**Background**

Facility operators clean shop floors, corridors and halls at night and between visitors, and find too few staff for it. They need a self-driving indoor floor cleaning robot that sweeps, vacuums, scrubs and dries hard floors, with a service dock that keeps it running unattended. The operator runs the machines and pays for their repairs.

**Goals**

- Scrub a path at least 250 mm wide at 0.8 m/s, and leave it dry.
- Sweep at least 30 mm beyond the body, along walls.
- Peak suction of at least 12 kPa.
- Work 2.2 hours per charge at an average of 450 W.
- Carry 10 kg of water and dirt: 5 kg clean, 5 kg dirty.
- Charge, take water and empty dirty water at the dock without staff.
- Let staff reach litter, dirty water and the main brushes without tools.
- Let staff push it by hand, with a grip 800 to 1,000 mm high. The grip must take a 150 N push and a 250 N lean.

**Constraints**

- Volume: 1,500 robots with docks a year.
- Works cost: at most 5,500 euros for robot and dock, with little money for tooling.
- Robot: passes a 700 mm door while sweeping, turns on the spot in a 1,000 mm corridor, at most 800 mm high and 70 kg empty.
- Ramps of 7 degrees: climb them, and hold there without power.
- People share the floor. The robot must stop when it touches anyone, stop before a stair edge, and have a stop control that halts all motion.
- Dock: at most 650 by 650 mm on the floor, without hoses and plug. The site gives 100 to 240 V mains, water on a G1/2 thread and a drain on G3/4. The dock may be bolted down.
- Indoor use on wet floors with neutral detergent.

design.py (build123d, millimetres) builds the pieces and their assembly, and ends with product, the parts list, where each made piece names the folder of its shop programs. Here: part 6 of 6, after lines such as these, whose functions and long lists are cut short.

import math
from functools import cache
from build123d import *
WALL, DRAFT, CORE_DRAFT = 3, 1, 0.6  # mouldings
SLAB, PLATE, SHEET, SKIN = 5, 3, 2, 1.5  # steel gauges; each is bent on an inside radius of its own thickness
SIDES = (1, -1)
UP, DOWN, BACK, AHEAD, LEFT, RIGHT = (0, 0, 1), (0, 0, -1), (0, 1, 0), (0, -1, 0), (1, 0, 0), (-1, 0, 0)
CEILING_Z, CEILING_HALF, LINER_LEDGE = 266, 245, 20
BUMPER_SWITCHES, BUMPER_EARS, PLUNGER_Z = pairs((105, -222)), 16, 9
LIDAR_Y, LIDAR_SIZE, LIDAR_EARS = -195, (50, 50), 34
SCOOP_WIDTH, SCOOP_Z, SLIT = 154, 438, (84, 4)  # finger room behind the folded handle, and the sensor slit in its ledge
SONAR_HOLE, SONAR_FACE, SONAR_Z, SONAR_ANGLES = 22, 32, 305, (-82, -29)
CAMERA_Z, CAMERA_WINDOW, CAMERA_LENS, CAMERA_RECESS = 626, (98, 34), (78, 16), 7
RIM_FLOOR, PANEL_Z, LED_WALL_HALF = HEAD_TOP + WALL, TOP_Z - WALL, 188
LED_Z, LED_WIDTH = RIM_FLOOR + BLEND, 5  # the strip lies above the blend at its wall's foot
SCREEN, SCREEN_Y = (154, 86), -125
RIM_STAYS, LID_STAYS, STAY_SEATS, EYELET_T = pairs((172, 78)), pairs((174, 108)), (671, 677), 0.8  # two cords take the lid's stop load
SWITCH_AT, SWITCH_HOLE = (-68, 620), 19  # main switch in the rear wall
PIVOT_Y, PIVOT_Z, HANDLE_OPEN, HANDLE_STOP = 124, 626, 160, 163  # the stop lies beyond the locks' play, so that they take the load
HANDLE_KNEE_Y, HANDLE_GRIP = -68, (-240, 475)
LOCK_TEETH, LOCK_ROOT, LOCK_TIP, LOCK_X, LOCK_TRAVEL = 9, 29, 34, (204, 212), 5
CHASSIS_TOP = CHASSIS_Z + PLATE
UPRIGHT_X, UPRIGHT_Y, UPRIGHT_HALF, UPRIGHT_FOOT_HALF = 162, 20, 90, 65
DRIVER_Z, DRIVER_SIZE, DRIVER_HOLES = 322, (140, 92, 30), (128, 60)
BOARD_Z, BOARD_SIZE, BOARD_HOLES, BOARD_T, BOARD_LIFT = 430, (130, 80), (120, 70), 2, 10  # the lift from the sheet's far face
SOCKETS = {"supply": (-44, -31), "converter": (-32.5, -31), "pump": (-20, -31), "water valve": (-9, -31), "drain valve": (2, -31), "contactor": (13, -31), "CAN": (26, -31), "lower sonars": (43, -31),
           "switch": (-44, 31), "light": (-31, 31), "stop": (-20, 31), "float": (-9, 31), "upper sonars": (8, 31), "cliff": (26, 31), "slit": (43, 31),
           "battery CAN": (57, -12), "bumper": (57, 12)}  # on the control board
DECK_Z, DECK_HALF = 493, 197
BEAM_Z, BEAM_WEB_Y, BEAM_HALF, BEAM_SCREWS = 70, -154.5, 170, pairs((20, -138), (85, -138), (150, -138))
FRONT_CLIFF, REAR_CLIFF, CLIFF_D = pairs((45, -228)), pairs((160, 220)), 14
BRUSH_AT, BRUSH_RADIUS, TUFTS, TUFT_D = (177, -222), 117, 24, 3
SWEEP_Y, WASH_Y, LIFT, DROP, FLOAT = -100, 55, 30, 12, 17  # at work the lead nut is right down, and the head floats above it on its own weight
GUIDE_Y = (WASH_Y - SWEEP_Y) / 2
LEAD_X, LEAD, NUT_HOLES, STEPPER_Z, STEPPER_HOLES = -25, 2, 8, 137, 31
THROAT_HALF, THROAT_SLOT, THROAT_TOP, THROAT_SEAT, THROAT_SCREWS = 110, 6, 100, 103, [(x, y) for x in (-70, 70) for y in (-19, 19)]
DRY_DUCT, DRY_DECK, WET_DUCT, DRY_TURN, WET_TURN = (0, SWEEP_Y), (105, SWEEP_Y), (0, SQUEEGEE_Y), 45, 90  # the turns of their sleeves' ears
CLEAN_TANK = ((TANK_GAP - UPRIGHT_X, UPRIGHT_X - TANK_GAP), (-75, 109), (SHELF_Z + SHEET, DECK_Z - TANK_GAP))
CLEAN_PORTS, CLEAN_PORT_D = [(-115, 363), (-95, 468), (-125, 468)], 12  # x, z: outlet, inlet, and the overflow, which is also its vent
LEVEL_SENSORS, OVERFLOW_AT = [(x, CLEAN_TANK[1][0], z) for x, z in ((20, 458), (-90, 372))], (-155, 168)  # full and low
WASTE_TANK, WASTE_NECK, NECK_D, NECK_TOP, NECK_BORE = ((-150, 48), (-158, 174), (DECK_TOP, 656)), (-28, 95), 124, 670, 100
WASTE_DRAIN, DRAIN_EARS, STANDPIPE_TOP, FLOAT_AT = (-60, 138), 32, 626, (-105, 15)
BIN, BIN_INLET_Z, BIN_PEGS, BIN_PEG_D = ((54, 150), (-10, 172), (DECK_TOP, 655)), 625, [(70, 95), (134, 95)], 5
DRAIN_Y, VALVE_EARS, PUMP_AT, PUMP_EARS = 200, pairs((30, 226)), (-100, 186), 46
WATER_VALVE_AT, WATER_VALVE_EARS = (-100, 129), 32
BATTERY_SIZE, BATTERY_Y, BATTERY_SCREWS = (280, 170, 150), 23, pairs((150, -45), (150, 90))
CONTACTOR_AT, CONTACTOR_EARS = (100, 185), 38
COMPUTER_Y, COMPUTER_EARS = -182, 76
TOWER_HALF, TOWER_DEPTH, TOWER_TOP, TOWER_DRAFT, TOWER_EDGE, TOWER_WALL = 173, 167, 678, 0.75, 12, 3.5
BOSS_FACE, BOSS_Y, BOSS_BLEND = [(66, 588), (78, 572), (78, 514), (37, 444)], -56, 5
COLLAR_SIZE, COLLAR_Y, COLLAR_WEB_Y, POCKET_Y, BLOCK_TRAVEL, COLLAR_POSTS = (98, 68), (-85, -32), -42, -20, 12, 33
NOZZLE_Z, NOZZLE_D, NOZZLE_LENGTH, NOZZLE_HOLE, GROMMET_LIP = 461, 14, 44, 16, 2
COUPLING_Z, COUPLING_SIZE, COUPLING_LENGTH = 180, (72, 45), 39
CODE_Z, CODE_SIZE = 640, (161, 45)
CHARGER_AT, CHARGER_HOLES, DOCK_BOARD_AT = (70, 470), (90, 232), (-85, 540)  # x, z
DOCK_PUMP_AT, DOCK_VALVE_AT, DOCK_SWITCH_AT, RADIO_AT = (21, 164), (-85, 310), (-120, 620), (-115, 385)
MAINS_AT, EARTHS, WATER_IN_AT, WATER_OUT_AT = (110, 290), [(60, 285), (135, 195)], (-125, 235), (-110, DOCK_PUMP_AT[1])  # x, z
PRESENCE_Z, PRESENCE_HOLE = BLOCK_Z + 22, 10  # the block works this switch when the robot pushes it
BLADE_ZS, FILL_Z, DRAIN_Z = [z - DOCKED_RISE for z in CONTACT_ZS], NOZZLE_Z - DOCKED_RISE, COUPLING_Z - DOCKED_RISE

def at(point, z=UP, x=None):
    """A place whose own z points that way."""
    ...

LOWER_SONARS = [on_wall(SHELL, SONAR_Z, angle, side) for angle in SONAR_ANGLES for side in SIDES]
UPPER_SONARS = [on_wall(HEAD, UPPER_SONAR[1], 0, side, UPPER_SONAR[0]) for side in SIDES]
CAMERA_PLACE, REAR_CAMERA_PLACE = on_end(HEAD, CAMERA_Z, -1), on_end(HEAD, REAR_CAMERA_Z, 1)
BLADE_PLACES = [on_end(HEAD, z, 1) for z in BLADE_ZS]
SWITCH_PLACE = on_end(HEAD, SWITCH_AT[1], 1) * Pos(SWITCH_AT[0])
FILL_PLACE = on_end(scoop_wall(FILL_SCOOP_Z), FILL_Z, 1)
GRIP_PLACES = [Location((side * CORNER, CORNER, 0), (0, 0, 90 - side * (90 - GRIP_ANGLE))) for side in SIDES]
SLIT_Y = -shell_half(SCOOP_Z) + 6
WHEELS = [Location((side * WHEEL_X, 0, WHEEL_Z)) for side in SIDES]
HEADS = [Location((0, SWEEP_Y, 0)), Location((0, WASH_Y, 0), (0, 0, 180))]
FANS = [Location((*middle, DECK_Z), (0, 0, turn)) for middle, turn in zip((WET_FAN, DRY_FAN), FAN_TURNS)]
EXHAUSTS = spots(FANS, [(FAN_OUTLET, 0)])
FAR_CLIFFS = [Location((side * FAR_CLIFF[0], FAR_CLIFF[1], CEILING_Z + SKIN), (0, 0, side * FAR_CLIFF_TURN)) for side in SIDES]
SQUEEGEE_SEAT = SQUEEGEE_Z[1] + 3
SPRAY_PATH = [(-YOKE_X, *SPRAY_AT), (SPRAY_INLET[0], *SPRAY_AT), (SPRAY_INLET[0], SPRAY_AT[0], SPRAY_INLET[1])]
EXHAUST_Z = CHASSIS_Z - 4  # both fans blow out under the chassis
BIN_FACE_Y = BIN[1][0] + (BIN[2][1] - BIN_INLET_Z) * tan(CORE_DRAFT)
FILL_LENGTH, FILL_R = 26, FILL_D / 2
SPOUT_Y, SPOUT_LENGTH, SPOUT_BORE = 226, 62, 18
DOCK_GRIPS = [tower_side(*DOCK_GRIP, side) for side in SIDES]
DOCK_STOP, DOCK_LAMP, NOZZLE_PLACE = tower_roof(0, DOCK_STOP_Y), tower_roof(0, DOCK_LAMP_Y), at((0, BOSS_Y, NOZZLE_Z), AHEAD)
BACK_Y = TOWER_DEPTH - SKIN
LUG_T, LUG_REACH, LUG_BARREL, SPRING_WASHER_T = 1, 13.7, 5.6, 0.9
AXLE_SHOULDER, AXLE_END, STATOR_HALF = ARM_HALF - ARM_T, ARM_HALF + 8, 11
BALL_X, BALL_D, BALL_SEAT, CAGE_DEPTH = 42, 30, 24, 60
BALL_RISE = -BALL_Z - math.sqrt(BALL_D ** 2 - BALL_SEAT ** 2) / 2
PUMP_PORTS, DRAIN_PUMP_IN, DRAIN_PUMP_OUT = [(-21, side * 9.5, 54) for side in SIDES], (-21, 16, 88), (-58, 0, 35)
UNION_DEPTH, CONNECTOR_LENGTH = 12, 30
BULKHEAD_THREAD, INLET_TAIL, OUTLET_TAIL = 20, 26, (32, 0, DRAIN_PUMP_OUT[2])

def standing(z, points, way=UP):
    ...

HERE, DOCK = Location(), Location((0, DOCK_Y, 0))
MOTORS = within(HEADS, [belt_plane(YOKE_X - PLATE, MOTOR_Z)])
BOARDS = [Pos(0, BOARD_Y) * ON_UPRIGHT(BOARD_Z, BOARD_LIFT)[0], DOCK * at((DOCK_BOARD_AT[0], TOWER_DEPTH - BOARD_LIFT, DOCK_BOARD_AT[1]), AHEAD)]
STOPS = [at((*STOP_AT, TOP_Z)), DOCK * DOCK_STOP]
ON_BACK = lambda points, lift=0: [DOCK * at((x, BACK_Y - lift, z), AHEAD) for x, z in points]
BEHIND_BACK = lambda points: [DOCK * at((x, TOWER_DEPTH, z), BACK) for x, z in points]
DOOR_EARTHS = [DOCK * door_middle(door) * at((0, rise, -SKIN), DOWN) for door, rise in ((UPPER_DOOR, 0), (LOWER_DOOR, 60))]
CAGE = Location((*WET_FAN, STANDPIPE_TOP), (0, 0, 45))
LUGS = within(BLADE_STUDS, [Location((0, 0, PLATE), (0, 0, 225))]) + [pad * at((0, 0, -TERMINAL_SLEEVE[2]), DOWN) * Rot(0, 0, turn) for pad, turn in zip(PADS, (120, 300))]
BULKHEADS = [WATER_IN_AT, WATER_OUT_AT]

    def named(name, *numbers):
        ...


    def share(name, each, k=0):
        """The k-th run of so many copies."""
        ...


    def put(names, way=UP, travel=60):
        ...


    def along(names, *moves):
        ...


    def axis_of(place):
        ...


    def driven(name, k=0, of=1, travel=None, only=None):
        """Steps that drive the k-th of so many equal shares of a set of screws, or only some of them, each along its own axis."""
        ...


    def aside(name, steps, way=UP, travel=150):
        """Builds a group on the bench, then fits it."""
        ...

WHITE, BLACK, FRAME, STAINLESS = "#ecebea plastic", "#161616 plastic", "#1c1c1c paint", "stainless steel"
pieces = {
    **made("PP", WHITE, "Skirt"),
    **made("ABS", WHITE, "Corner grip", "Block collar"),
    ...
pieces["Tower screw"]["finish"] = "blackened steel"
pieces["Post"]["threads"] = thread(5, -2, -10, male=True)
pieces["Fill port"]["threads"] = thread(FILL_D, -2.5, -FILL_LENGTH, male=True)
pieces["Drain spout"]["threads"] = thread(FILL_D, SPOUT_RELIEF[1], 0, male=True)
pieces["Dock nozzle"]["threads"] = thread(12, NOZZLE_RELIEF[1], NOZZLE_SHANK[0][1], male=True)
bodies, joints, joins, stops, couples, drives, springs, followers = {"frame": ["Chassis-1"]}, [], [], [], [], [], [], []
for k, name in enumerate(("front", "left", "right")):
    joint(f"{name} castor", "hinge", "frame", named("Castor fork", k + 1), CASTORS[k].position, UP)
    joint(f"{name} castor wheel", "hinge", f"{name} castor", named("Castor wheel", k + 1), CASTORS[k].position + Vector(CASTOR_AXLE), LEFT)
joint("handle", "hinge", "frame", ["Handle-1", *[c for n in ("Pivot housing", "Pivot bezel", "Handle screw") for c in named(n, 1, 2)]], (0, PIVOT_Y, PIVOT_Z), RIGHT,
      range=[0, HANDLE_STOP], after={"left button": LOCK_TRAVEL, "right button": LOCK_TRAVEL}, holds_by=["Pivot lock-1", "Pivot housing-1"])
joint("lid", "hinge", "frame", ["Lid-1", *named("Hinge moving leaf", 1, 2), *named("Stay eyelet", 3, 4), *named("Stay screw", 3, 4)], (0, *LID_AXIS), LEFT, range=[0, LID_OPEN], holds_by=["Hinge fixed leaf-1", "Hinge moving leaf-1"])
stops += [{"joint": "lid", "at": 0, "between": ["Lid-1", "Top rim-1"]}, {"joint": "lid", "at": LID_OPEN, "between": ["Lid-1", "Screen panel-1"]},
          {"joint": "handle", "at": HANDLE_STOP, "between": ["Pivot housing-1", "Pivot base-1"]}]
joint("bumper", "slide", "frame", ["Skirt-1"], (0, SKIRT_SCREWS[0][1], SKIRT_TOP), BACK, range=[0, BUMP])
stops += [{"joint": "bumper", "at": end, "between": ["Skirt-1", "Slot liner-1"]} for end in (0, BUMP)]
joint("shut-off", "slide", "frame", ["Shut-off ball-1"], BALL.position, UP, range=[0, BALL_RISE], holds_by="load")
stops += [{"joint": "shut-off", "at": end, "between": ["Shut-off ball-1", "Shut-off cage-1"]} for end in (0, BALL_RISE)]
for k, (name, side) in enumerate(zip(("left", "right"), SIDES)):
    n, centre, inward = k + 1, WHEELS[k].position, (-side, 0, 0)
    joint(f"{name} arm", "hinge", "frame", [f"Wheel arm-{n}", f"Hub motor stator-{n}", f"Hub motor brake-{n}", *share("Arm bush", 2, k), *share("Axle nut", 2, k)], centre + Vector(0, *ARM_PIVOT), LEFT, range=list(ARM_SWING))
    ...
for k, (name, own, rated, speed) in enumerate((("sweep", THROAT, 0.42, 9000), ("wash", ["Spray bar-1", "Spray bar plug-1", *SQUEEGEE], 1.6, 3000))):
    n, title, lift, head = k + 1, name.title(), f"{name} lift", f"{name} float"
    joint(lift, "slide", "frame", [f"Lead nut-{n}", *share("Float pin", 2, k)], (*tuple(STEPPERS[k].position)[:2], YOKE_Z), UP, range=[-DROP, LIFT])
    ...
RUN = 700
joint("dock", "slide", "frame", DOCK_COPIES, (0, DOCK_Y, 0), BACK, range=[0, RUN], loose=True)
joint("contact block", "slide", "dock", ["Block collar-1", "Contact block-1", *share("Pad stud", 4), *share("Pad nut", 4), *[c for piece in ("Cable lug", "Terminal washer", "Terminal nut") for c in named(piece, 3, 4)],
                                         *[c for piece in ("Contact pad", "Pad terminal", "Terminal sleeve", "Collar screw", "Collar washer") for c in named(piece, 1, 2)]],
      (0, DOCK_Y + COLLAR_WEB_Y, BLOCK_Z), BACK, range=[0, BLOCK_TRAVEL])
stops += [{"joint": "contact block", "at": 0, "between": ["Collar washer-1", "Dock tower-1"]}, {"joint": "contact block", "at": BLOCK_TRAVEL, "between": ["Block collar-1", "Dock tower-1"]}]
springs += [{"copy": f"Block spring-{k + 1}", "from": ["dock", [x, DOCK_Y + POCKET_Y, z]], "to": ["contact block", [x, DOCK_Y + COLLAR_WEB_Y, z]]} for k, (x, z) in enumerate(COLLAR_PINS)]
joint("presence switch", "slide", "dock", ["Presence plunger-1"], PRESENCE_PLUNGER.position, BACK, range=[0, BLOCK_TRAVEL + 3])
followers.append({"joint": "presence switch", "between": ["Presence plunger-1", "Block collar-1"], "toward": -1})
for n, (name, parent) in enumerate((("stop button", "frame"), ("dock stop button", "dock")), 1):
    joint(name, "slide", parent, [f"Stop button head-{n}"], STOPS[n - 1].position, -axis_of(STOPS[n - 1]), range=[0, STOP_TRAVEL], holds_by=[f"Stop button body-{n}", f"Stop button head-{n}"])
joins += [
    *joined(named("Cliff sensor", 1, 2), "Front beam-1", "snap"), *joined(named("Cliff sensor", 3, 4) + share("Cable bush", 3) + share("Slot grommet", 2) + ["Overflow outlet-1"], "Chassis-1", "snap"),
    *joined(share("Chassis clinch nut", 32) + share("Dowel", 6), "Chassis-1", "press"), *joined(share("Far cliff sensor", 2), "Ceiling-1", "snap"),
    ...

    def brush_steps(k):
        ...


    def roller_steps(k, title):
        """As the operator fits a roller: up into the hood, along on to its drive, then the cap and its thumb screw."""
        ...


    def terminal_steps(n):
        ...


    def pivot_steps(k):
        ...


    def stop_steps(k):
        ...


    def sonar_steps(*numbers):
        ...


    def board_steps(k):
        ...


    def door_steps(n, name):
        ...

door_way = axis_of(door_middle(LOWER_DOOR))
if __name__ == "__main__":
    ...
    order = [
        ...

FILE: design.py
        *aside("ceiling", [["Ceiling-1"], put(share("Computer stud", 2), DOWN, 15), put(share("Far cliff sensor", 2), UP, 10)], UP, 240), *driven("Ceiling screw"), put("Computer-1"), put(share("Computer nut", 2), UP, 12),
        *aside("drain hose", [["Drain hose-1"], put("Hose clip-1", DOWN, 20), put("Hose clip-2", UP, 20)], UP, 30), put("Dry riser-1", UP, 25),
        *aside("upper deck", [["Upper deck-1"], put(share("Deck nut", 10) + share("Sleeve stud", 2) + named("Tank pad", 5, 6), DOWN, 15), put(share("Fan stud", 6) + share("Deck bush", 3), UP, 15),
                              put([*named("Suction fan", 1, 2), "Drain stub-1"], DOWN, 20), put(share("Fan nut", 6), DOWN, 10), put(named("Exhaust pipe", 1, 2), DOWN, 20)], UP, 350),
        put(named("Post", 1, 2), UP, 15), put("Duct seal-3", UP, 30), put("Duct sleeve-3", UP, 30), put(share("Sleeve nut", 2), UP, 10), put("Dry elbow-1", UP, 25),
        put("Wet riser-1", UP, 280), put("Riser plug-1", UP, 10),
        *aside("front shell", [["Front shell-1"], *sonar_steps(1, 2, 3, 4), put("Slit sensor-1", DOWN, 6)], AHEAD, 270),
        *aside("rear shell", [["Rear shell-1"], put("Fill port-1", axis_of(FILL_PLACE), 35), put("Fill seal-1", axis_of(FILL_PLACE), 15),
                              put("Fill port nut-1", -axis_of(FILL_PLACE), 30), put("Fill elbow-1", -axis_of(FILL_PLACE), 15),
                              *[put(f"{piece}-{k + 1}", way * Plane(place).x_dir, 25) for k, place in enumerate(GRIP_PLACES) for piece, way in (("Corner grip", 1), ("Grip plate", -1))],
                              *driven("Lower grip screw"), *driven("Upper grip screw")], BACK, 280),
        *aside("waist ring", [["Waist ring-1"], put(share("Tie mount", 2), DOWN, 12), *driven("Side screw")], UP, 180),
        put(["Left handle bracket-1", "Right handle bracket-1"], UP, 30), *driven("Bracket screw"),
        *aside("band", [["Band-1"], put("Camera bezel-1", -axis_of(CAMERA_PLACE), 15), put("Depth camera-1", -axis_of(CAMERA_PLACE), 15)], AHEAD, 230),
        *aside("upper rear shell", [["Upper rear shell-1"], *sonar_steps(5, 6), put(["Rear camera-1", "Main switch-1"], axis_of(REAR_CAMERA_PLACE), 25),
                                    *[step for n in (1, 2) for step in aside(f"blade {n}", [[f"Charge blade-{n}"], put(f"Blade terminal-{n}", axis_of(BLADE_PLACES[0]), 15)], -axis_of(BLADE_PLACES[0]), 28)],
                                    *driven("Blade screw"), put(share("Blade nut", 4), -axis_of(BLADE_PLACES[0]), 10), *terminal_steps(1), *terminal_steps(2)], BACK, 220),
        *driven("Waist screw", travel=180), *pivot_steps(0), *pivot_steps(1), put("Handle-1", AHEAD, 60), *driven("Handle screw"),
        *aside("waste tank", [["Waste tank-1"], put(share("Tank grommet", 3), DOWN, 12),
                              along(["Shut-off cage-1", "Shut-off ball-1"], Vector(*WASTE_NECK, STANDPIPE_TOP) - (CAGE * Pos(BALL_X / 2)).position, (0, 0, 110)),
                              put("Standpipe-1", DOWN, 140), put("Float switch-1", UP, 60), put("Tank cap-1", UP, 15)], UP, 180),
        *aside("dust bin", [["Dust bin-1"], put("Bin gasket-1", AHEAD, 10), put("Filter-1", UP, 170), {"put": ["Dust bag-1"], "in_place": "opened"}, put("Bin lid-1", UP, 20)], UP, 210),
        *aside("top", [["Top rim-1"], put(named("Tank pad", 7, 8), DOWN, 10), put("LED strip-1", UP, 30), put("Light ring-1", UP, 30),
                       *aside("screen panel", [["Screen panel-1"], put("Screen-1", DOWN, 30), *stop_steps(0)], UP, 40), *driven("Top screw"),
                       *[put([f"Hinge fixed leaf-{n}", f"Hinge moving leaf-{n}"], UP, 30) for n in (1, 2)], *driven("Hinge screw"),
                       put(named("Stay eyelet", 1, 2), UP, 10), *driven("Stay screw", 0, 2)], UP, 40),
        *driven("Rim screw"), *aside("lid", [["Lid-1"], put(named("Stay eyelet", 3, 4), DOWN, 10), *driven("Stay screw", 1, 2)], UP, 20),
        *roller_steps(0, "Sweep"), *roller_steps(1, "Wash"), *brush_steps(0), *brush_steps(1), *driven("Brush screw"),
        *aside("dock", [
            ["Dock tray-1"], *aside("dock back", [["Dock back-1"], put(share("Board standoff", 4, 1), BACK, 15)], UP, 60), *driven("Dock foot screw"),
            put(named("Dock strut", 1, 2), AHEAD, 30), *driven("Strut screw"), put(["Charger-1", "Drain pump-1", "Water valve-2"], AHEAD), *driven("Dock unit screw"),
            put(named("Earth washer", 1, 2), AHEAD, 120), put(named("Dock unit nut", *range(1, 8), 9, 10) + named("Earth nut", 1, 2), AHEAD, 120),
            along("Dock unit nut-8", (0, -12, 0), (-40, 0, 0), (0, -100, 0)),  # a spanner holds it under the pump's outlet
            *board_steps(1), put(["Mains inlet-1", "Dock switch-1"], BACK, 35), put(["Mains cover-1", "Dock radio-1", "Water inlet-1", "Drain outlet-1"], AHEAD, 65),
            put(named("Dock unit nut", 11, 12), AHEAD, 120), put(["Inlet nut-1", "Outlet nut-1"], BACK, 22),
            *aside("dock tower", [
                ["Dock tower-1"], put("Spout seal-1", AHEAD, 12), put("Nozzle grommet-1", BACK, 12), put(["Presence switch-1", "Presence plunger-1"], AHEAD, 30), put(["Code plate-1", "Drain coupling-1", "Dock nozzle-1"], AHEAD, 32),
                put(["Backlight-1", "Nozzle connector-1"], BACK, 20), *stop_steps(1), put("Dock lamp-1", axis_of(DOCK_LAMP), 20),
                *[put(f"Dock grip-{k + 1}", axis_of(place), 30) for k, place in enumerate(DOCK_GRIPS)], put(named("Door magnet", 1, 2), door_way, 10), put(named("Block spring", 1, 2), AHEAD, 45),
                *aside("contact block", [["Contact block-1"], *[step for k in (0, 1) for step in aside(f"pad {k + 1}", [[f"Contact pad-{k + 1}"], put([*share("Pad stud", 2, k), f"Pad terminal-{k + 1}"], AHEAD, 18)], AHEAD, 34)],
                                         put(share("Pad nut", 4) + share("Terminal sleeve", 2), BACK, 15), *terminal_steps(3), *terminal_steps(4), put("Block collar-1", BACK, 15)], AHEAD, 50),
                put(named("Collar washer", 1, 2), BACK, 10), *driven("Collar screw")], AHEAD, 200),
            *driven("Tower screw"), *door_steps(1, "Upper door"), *door_steps(2, "Lower door"), put(named("Door latch", 1, 2), door_way, 20)], LEFT, 600),
    ]

    def cable(d, start, way, end, body="frame", to=None, finish="black rubber"):
        """From one terminal through the points of its way to another; a terminal is a place that looks out along the cable."""
        points = [start.position, *map(Vector, way), end.position]
        legs = [(b - a).normalized() for a, b in zip(points, points[1:])]
        headings = [axis_of(start), *[(a + b).normalized() for a, b in zip(legs, legs[1:])], -axis_of(end)]
        carriers = [body] * (len(points) - 1) + [to or body]
        return {"d": d, "finish": finish, "through": [[on_body, [round(v, 2) for v in p], [round(v, 3) for v in h]] for on_body, p, h in zip(carriers, points, headings)]}

    def hose(*args, **more):
        return cable(*args, **more, finish="#9fc4e0 plastic")

    # Terminals
    socket = lambda name, k=0: BOARDS[k] * Pos(*SOCKETS[name], BOARD_T + 7)
    battery = lambda x: at((x, BATTERY_Y + BATTERY_SIZE[1] / 2 + 10, CHASSIS_TOP + 112), BACK)
    stud = lambda side, way: at((CONTACTOR_AT[0] + side * 16, CONTACTOR_AT[1], CHASSIS_TOP + 50), way) * Pos(0, 0, 4)
    box_face = lambda side, z, size, y, way: at((side * (UPRIGHT_X + 16), y, z + way * size[1] / 2), (0, 0, way))
    cleaning, wheels = [lambda y, way=-1, side=side: box_face(side, DRIVER_Z, DRIVER_SIZE, y, way) for side in SIDES]
    converter = lambda y, way: at((-UPRIGHT_X - 22, y, BOARD_Z + way * BOARD_SIZE[1] / 2), (0, 0, way))
    computer = lambda x: at((x, COMPUTER_Y + 38, CEILING_Z + 22), BACK)
    sonar = lambda n, u=0: (LOWER_SONARS + UPPER_SONARS)[n] * at((0, u, -18), DOWN)
    cliff = lambda n, u=0: standing(BEAM_Z + PLATE + 18, FRONT_CLIFF)[n] * Pos(u) if n < 2 else standing(CHASSIS_TOP + 18, REAR_CLIFF)[n - 2] * Pos(u)
    far_cliff = lambda n, u=0: FAR_CLIFFS[n] * at((u, 16.75, 16.25), (0, 1, 1))
    slit = lambda x: at((x, SLIT_Y + 16, SCOOP_Z - WALL - 7), BACK)
    bumper = lambda n, u=0: at((BUMPER_SWITCHES[n][0] + u, BUMPER_SWITCHES[n][1] + 14, CHASSIS_TOP + 12), BACK)
    pump = lambda point, way=UP: Pos(*PUMP_AT, CHASSIS_TOP) * at(point, way)
    valve = lambda k, point, way: [Pos(*WATER_VALVE_AT, CHASSIS_TOP), *ON_BACK([DOCK_VALVE_AT])][k] * at(point, way)
    lug = lambda n: LUGS[n] * at((LUG_REACH, 0, LUG_BARREL / 2), LEFT)
    earth = lambda k: ON_BACK(EARTHS, 10.5)[k]
    port = lambda k: at((CLEAN_PORTS[k][0], CLEAN_TANK[1][1] + 16, CLEAN_PORTS[k][1]), BACK)
    charger = lambda x, way: DOCK * at((x, BACK_Y - 22, CHARGER_AT[1] + way * 109), (0, 0, way))
    drain_pump = lambda point, way=UP: ON_BACK([DOCK_PUMP_AT])[0] * at(point, way)

    # Supply rails
    #   25.6 V, 40 A: battery (50 A fuse) - contactor - wheel driver and cleaning driver, and back by a minus lead from each, 6 mm2. The coil is fed through the stop button, which so cuts all drives and lets both brakes close.
    #   25.6 V, 4.5 A: battery's auxiliary output (7.5 A fuse) - control board (5 A fuse) - main switch, 1.25 mm2 in 10 A plugs. It feeds pump, both valves, contactor coil, LED strip and the converter.
    #   12 V, 8 A: converter - computer; from there lidar, screen and, by USB, both cameras.
    #   5 V, 1 A: the board's step-down converter - gate driver, ultrasonic, cliff and slit sensors, and in the dock the radio; 3.3 V for its controller.
    #   29.2 V, 20 A: mains (fused inlet) - dock's charger - contact pads - charge blades - battery.
    #   24 V, 3 A: charger's auxiliary output - dock's board - dock switch. It feeds drain pump, water valve, lamp and backlight.
    # Drivers and inputs
    #   Wheel driver, 30 A peak a side: both hub motors (12 A peak), with Hall sensors, encoder and brake coil (0.35 A, on its own output) in the same cable. The unpowered brakes hold 145 N, a ramp of 12 degrees.
    #   Cleaning driver: sweep motor (6 A peak), wash motor (9 A), both fans (9 A), side brush motors (2 A), lift motors (1.5 A, with encoders).
    #   Control board: low-side switches for pump, valves, contactor and light; inputs for stop button, bumper switches, float switch and sensors. CAN joins battery, board, drivers and computer.
    #   Dock's board: drain pump (1.7 A, 8 A at the start), water valve, lamp, backlight, and the charger's enable behind the dock's stop button. Its inputs are the radio and the presence switch.
    #   The computer reads the clean tank's full and low sensors and asks the dock by radio to fill, drain and charge; the dock obeys only while the presence switch is pressed and the request is repeated.
    cables = [
        hose(9, FILL_PLACE * at((0, 0, -FILL_LENGTH), DOWN) * at((22, 0, 8), LEFT), [(-78, 157, 463)], port(1)),  # Fill port to clean tank
        hose(9, port(2), [(-127, 157, 450), (-137, 166, 371)], at((*OVERFLOW_AT, CHASSIS_TOP + 16))),  # Overflow and vent
        hose(9, port(0), [(-120, 190, 280)], pump(PUMP_PORTS[0])),  # Clean tank to pump
        hose(9, pump(PUMP_PORTS[1]), [(-71, 167, 288), (-26, 141, 245)], valve(0, (26, 0, 15), LEFT)),  # Pump to valve
        hose(9, valve(0, (-26, 0, 15), RIGHT), [(-151, 136, 198), (-177, 155, 179), (-196, 149, 153), (-208, 119, 143), (-172, 42, 161)], HEADS[1] * at(SPRAY_PATH[-1]), to="wash float"),  # Valve to spray bar
        cable(7, battery(113), [(103, 160, 278)], at((CONTACTOR_AT[0] - 16, CONTACTOR_AT[1], CHASSIS_TOP + 54))),  # Battery to contactor
        cable(6, stud(1, AHEAD), [(136, 146, 239)], cleaning(68)),  # Contactor to cleaning driver
        cable(6, stud(1, BACK), [(100, 212, 236), (49, 196, 238), (-132, 115, 245), (-170, 84, 249)], wheels(68)),  # Contactor to wheel driver
        cable(6, battery(103), [(108, 140, 283), (127, 138, 262), (155, 100, 243), (173, 80, 246)], cleaning(58)),  # Battery's minus to cleaning driver
        cable(6, battery(-55), [(-85, 150, 285), (-160, 125, 245), (-186, 78, 236)], wheels(57)),  # Battery's minus to wheel driver
        cable(4, lug(0), [(29, 192, 579), (39, 183, 551), (57, 156, 416), (75, 133, 304)], battery(76)),  # Charge blade, plus
        cable(4, lug(1), [(30, 191, 549), (43, 170, 482), (63, 143, 334)], battery(68)),  # Charge blade, minus
        cable(7, wheels(-15), [(-180, -25, 252), (-168, -49, 240), (-132, -69, 238), (-32, -72, 226), (106, -78, 215), (139, -66, 216), (152, -33, 207), (153, -22, 184), (145, -43, 127), (136, -16, 95)], WHEELS[0] * at((-AXLE_END, 0, 0), RIGHT), to="left arm"),  # Left hub motor
        cable(7, wheels(30), [(-151, 18, 184), (-134, 3, 103)], WHEELS[1] * at((AXLE_END, 0, 0), LEFT), to="right arm"),  # Right hub motor
        cable(5, cleaning(48), [(170, 53, 243), (161, 51, 217), (153, 34, 187), (137, 27, 172), (27, 27, 163), (-10, 12, 158), (-24, 26, 145)], MOTORS[1] * at((0, 0, -140), DOWN), to="wash float"),  # Wash motor
        cable(5, cleaning(33), [(162, 27, 223), (144, 23, 173), (76, 28, 150), (51, 19, 139), (32, 2, 130), (9, -24, 124)], MOTORS[0] * at((0, 0, -80), DOWN), to="sweep float"),  # Sweep motor
        cable(4, cleaning(20), [(158, 17, 203), (141, 19, 176)], at((21.2 - LEAD_X, SWEEP_Y + GUIDE_Y + 14, STEPPER_Z + 30), (3, 1, 0))),  # Wash lift motor
        cable(4, cleaning(8), [(171, 10, 236), (152, 9, 191), (140, 8, 174), (115, 10, 170), (4, 15, 167), (-23, 17, 167), (-48, 20, 166), (-57, 6, 167)], at((LEAD_X - 21.2, SWEEP_Y + GUIDE_Y + 14, STEPPER_Z + 30), (-3, 1, 0))),  # Sweep lift motor
        cable(4, cleaning(-6), [(171, -39, 248), (115, -170, 190), (117, -192, 168)], at((BRUSH_AT[0] - 17.7, BRUSH_AT[1], 140), RIGHT)),  # Left brush motor
        cable(4, cleaning(-20), [(170, -43, 250), (-1, -133, 220), (-103, -179, 183)], at((17.7 - BRUSH_AT[0], BRUSH_AT[1], 140), LEFT)),  # Right brush motor
        cable(5, cleaning(-30), [(172, -40, 257), (149, -62, 262), (65, -75, 297), (-48, -85, 343), (-82, -101, 379)], FANS[0] * at((0, 0, -72), DOWN)),  # Wet fan
        cable(5, cleaning(68, 1), [(174, 101, 399), (154, 126, 395), (127, 138, 392)], FANS[1] * at((0, 0, -72), DOWN)),  # Dry fan
        cable(5, battery(93), [(103, 137, 302), (144, 126, 325), (178, 98, 360), (191, 36, 385), (199, -29, 396)], socket("supply")),  # Battery's auxiliary output to control board
        cable(3, battery(85), [(90, 129, 299), (103, 129, 311), (153, 118, 352), (171, 106, 373), (189, 78, 401), (192, 66, 413)], socket("battery CAN")),  # CAN, battery to board
        cable(4, socket("converter"), [(200, -44, 404), (176, -69, 400), (98, -111, 397), (24, -126, 396), (-75, -118, 390), (-158, -79, 376), (-181, -51, 373)], converter(-40, -1)),  # Converter's input
        cable(4, converter(-25, -1), [(-171, -68, 355), (-95, -112, 307)], computer(-60)),  # Computer's supply

        cable(3, socket("CAN"), [(191, 25, 397), (192, 14, 389)], cleaning(10, 1)),  # CAN, board to cleaning driver
        cable(3, cleaning(-25, 1), [(176, -35, 381), (163, -73, 365), (99, -75, 341), (-95, -67, 283), (-160, -55, 269), (-174, -17, 262)], wheels(-5)),  # CAN, cleaning driver to wheel driver
        cable(3, wheels(-27), [(-167, -47, 260), (-96, -99, 280)], computer(-48)),  # CAN, wheel driver to computer
        cable(4, computer(-20), [(-16, -126, 273), (-5, -142, 227)], at((0, LIDAR_Y + LIDAR_SIZE[1] / 2, CHASSIS_TOP + 20), BACK)),  # Lidar
        cable(5, computer(58), [(82, -112, 333), (90, -138, 454), (79, -151, 503), (8, -166, 583)], at((0, SCREEN_Y - SCREEN[1] / 2, PANEL_Z - 7), DOWN)),  # Screen
        cable(4, computer(44), [(63, -137, 379), (78, -165, 546)], CAMERA_PLACE * at((45, 0, -CAMERA_RECESS - 12), LEFT)),  # Depth camera
        cable(3, computer(30), [(32, -133, 295), (43, -135, 340), (75, -143, 462), (81, -146, 499), (76, -110, 527), (53, -11, 589), (52, 42, 615), (51, 88, 628), (49, 144, 632), (40, 169, 632)], REAR_CAMERA_PLACE * at((-SONAR_HOLE / 2, 0, -12), RIGHT)),  # Rear camera
        cable(3, computer(16), [(18, -117, 373)], at(LEVEL_SENSORS[0], AHEAD) * Pos(0, 0, 14)),  # Full sensor
        cable(3, computer(-34), [(-63, -117, 330)], at(LEVEL_SENSORS[1], AHEAD) * Pos(0, 0, 14)),  # Low sensor
        cable(3, socket("pump"), [(193, -8, 399), (182, 37, 403), (167, 109, 388), (163, 114, 384), (47, 159, 290), (-34, 185, 222)], pump((38, 0, 22), LEFT)),  # Pump
        cable(3, socket("water valve"), [(196, 13, 395), (182, 72, 376), (168, 110, 331), (128, 116, 284), (39, 116, 265), (-69, 125, 251)], valve(0, (0, 0, 50), UP)),  # Water valve
        cable(3, socket("drain valve"), [(193, 13, 398), (183, 59, 381), (181, 95, 353), (155, 119, 304), (109, 142, 268), (35, 233, 201), (18, 246, 183), (24, 239, 164), (28, 205, 138)], at((17, DRAIN_Y, CHASSIS_TOP - 50), LEFT)),  # Drain valve
        cable(3, socket("contactor"), [(194, 25, 399), (193, 65, 381), (177, 109, 329), (149, 167, 239)], at((CONTACTOR_AT[0] + 30, CONTACTOR_AT[1], CHASSIS_TOP + 30), LEFT)),  # Contactor's coil
        cable(3, socket("stop"), [(193, -23, 464), (167, -80, 487), (154, -101, 544)], STOPS[0] * at((0, 0, -30), DOWN)),  # Stop button
        cable(3, socket("bumper"), [(196, 48, 432), (184, -25, 384), (157, -90, 301), (118, -150, 219)], bumper(0, 4)),  # Bumper switches, in series
        cable(3, bumper(0, -4), [(93, -197, 195), (0, -229, 194), (-92, -196, 195)], bumper(1, 4)),
        cable(4, socket("switch"), [(201, -17, 453), (183, 68, 423), (164, 114, 417), (72, 153, 418), (55, 170, 450), (45, 168, 509)], SWITCH_PLACE * at((0, -SWITCH_HOLE / 2, -14), AHEAD)),  # Main switch
        cable(3, socket("light"), [(193, -35, 464), (171, -80, 485), (167, -79, 501), (155, -25, 623), (155, -12, 666), (168, -26, 677)], at((LED_WALL_HALF + 0.8, -40, LED_Z + LED_WIDTH), (-1, 0, 2))),  # LED strip
        cable(3, socket("float"), [(192, -11, 461), (192, -26, 469), (174, -73, 483), (167, -81, 490), (156, -74, 525), (126, -50, 626), (115, -44, 641), (69, -31, 656), (19, -14, 659), (-77, 9, 668), (-98, 14, 670)], at((*FLOAT_AT, WASTE_TANK[2][1] + 3))),  # Float switch
        cable(3, socket("slit"), [(192, 41, 461), (193, 26, 459), (184, -35, 457), (174, -65, 458), (142, -99, 451), (92, -129, 442), (65, -156, 436), (26, -181, 429)], slit(20)),  # Slit sensor, and from it both far cliff sensors
        cable(3, slit(-20), [(-82, -187, 360)], far_cliff(1, -4)),
        cable(3, far_cliff(1, 4), [(2, -197, 318)], far_cliff(0)),
        cable(3, socket("lower sonars"), [(192, 41, 399), (190, 21, 391), (192, 12, 382), (198, -32, 362), (196, -118, 316), (199, -140, 306)], sonar(2, 4)),  # Lower sonars, in a chain
        cable(3, sonar(2, -4), [(162, -185, 300)], sonar(0, 4)),
        cable(3, sonar(0, -4), [(69, -202, 316), (22, -200, 324), (-5, -193, 332), (-64, -195, 323)], sonar(1, -4)),
        cable(3, sonar(1, 4), [(-152, -194, 299)], sonar(3)),
        cable(3, socket("upper sonars"), [(192, 5, 464), (172, -54, 476), (160, -84, 496), (163, -37, 516), (169, 25, 540)], sonar(4, 4)),  # Upper sonars, in a chain
        cable(3, sonar(4, -4), [(164, 108, 541), (133, 165, 540), (15, 176, 543), (-126, 166, 545), (-164, 109, 544)], sonar(5)),
        cable(3, socket("cliff"), [(196, 40, 446), (184, 89, 376), (164, 202, 223)], cliff(2, 3)),  # Cliff sensors, in a chain
        cable(3, cliff(2, -3), [(96, 220, 213), (-96, 220, 213)], cliff(3, 3)),
        cable(3, cliff(3, -3), [(-164, 214, 212), (-159, 149, 212), (-145, -43, 203), (-116, -141, 194), (-103, -171, 185), (-59, -215, 118)], cliff(1, -3)),
        cable(3, cliff(1, 3), [(1, -228, 106)], cliff(0)),
        hose(25, DOCK * at((0, TOWER_WALL + 22, COUPLING_Z), BACK), [], drain_pump(DRAIN_PUMP_IN), "dock"),  # Dock: socket to drain pump
        hose(25, drain_pump(DRAIN_PUMP_OUT, RIGHT), [], ON_BACK(BULKHEADS)[1] * at(OUTLET_TAIL, LEFT), "dock"),  # Drain pump to outlet
        hose(9, ON_BACK(BULKHEADS, INLET_TAIL)[0], [(-135, 1004, 245), (-155, 998, 277), (-153, 1026, 307)], valve(1, (-26, 0, 15), RIGHT), "dock"),  # Water inlet to valve
        hose(9, valve(1, (26, 0, 15), LEFT), [(-7, 966, 403)], DOCK * at((0, BOSS_Y + TOWER_WALL + GROMMET_LIP + CONNECTOR_LENGTH, NOZZLE_Z), BACK), "dock"),  # Valve to nozzle
        cable(6, BEHIND_BACK([MAINS_AT])[0] * at((-4, 0, -24), DOWN), [(104, 1022, 306)], charger(100, -1), "dock"),  # Mains inlet to charger: live, neutral and earth
        cable(3, BEHIND_BACK([MAINS_AT])[0] * at((7, 0, -24), DOWN), [(93, 1029, 286)], earth(0), "dock"),  # Earth, to its stud on the back
        cable(3, earth(1), [(126, 996, 203), (101, 961, 241)], DOOR_EARTHS[0] * Pos(0, 0, 10), "dock"),  # Earth of the upper door
        cable(3, ON_BACK(EARTHS, 4)[1] * at((0, -3.5, 0), AHEAD), [(104, 1010, 130)], DOOR_EARTHS[1] * Pos(0, 0, 10), "dock"),  # Earth of the lower door
        cable(4, charger(85, 1), [(80, 1035, 595), (70, 1009, 591), (13, 900, 551), (4, 862, 538), (-9, 845, 530)], lug(2), "dock", to="contact block"),  # Charger to the plus pad
        cable(4, charger(70, 1), [(63, 1027, 599), (33, 965, 584), (-6, 870, 537), (-7, 855, 548), (13, 851, 571), (27, 840, 564)], lug(3), "dock", to="contact block"),  # Charger to the minus pad
        cable(4, charger(25, 1), [(13, 1044, 595), (-56, 1036, 557)], socket("supply", 1), "dock"),  # Charger's 24 V to the board
        cable(4, socket("switch", 1), [(-123, 1029, 603)], BEHIND_BACK([DOCK_SWITCH_AT])[0] * at((0, 0, -20), DOWN), "dock"),  # Dock switch
        cable(3, socket("contactor", 1), [(-53, 1033, 526), (1, 1041, 573), (28, 1041, 593)], charger(40, 1), "dock"),  # Charger's enable, behind the stop button
        cable(3, socket("lower sonars", 1), [(-96, 1053, 444)], ON_BACK([RADIO_AT])[0] * at((0, 24, 5), BACK), "dock"),  # Radio, on the serial socket
        cable(3, socket("float", 1), [(-48, 979, 568)], DOCK * at((0, POCKET_Y + 26, PRESENCE_Z), BACK), "dock"),  # Presence switch
        cable(4, socket("pump", 1), [(-92, 1032, 442), (-65, 1038, 351), (14, 1037, 245), (78, 1033, 183)], drain_pump((38, 0, 35), LEFT), "dock"),  # Drain pump
        cable(3, socket("water valve", 1), [(-90, 1024, 417)], valve(1, (0, 0, 50), UP), "dock"),  # Water valve
        cable(3, socket("stop", 1), [(-53, 999, 606)], STOPS[1] * at((0, 0, -30), DOWN), "dock"),  # Stop button
        cable(3, socket("light", 1), [(-59, 1032, 612)], DOCK * DOCK_LAMP * at((0, 0, -14), DOWN), "dock"),  # Lamp
        cable(3, socket("converter", 1), [(-106, 964, 592)], DOCK * at((-60, TOWER_WALL + 6, CODE_Z), BACK), "dock"),  # Backlight
        *[cable(1.5, at((side * RIM_STAYS[0][0], RIM_STAYS[0][1] - 3.5, STAY_SEATS[0] + 0.4), AHEAD), [(side * x, y, z) for x, y, z in ((168, -4, 673), (174, -12, 674), (180, -4, 675), (180, 70, 677))],
                at((side * LID_STAYS[0][0], LID_STAYS[0][1] - 3.5, STAY_SEATS[1] - 0.4), AHEAD), to="lid", finish=STAINLESS) for side in SIDES],  # The lid's stay cords
    ]

    product = {
        "name": "Floor cleaning robot with service dock",
        "yearly": 1500,
        "pieces": pieces, "bodies": bodies, "joins": joins, "joints": joints, "stops": stops, "couples": couples, "followers": followers, "springs": springs,
        "drives": drives, "cables": cables, "order": order,
        "rolls": {"along": list(AHEAD), "wheels": [["left wheel", "Tyre-1"], ["right wheel", "Tyre-2"], *[[f"{name} castor wheel", f"Castor wheel-{k + 1}"] for k, name in enumerate(("front", "left", "right"))]]},
        # 10 kg of water and dirt in all: the clean tank holds 6.3 l to its overflow, and the waste tank 6 l.
        "tools": [{"on": f"{name} tank-1", "at": [sum(span) / 2 for span in tank], "payload_kg": 5} for name, tank in (("Clean", CLEAN_TANK), ("Waste", WASTE_TANK))],
        "carries": [{"on": ["Tank shelf-1"], "newtons": 100}],
        "show": [
            {"light": True, "move": {"sweep lift": LIFT, "wash lift": LIFT}, "seconds": 0.7},
            {"move": {"roll": 120, "dock": 120}, "seconds": 0.7},
            {"move": {"sweep lift": 0, "wash lift": 0, "left brush": 240, "right brush": 240}, "seconds": 0.5},
            {"move": {"sweep lift": -DROP, "wash lift": -DROP, "sweep float": DROP, "wash float": DROP, "left brush": 360, "right brush": 360}, "seconds": 0.2},
            {"move": {"roll": RUN, "dock": RUN, "left brush": 1440, "right brush": 1440, "sweep roller": 2160, "wash roller": -1440}, "seconds": 2.5, "steady": True},
            {"move": {"left button": LOCK_TRAVEL, "right button": LOCK_TRAVEL}, "seconds": 0.3},
            {"move": {"handle": HANDLE_OPEN}, "seconds": 1.2},
            {"move": {"left button": 0, "right button": 0, "lid": 100}, "seconds": 0.8},
        ],
        # Volts, watts and hours are the robot's; the dock runs on 100 to 240 V mains
        "spec": {"grams": 69000, "volts": 25.6, "watts": 450, "run_hours": 2.2,
                 "loads": [{"on": "Handle-1", "newtons": newtons, "way": list(way), "at": [0, *HANDLE_GRIP]} for newtons, way in ((150, BACK), (250, DOWN))],
                 "flows": [{"of": "air", "in": [*WET_DUCT, SQUEEGEE_SEAT + 5], "out": [*EXHAUSTS[0], EXHAUST_Z + 20], "open": {"shut-off": 0}, "shut": {"shut-off": BALL_RISE}, "bore": 20},
                           {"of": "air", "in": [*DRY_DUCT, THROAT_SEAT + 10], "out": [DRY_DECK[0], BIN_FACE_Y - 15, BIN_INLET_Z], "bore": 24},
                           {"of": "water", "in": [*WASTE_DRAIN, DECK_Z - 10], "out": [0, SPOUT_Y + SPOUT_LENGTH - 3, DRAIN_Z], "bore": 16}]},
    }
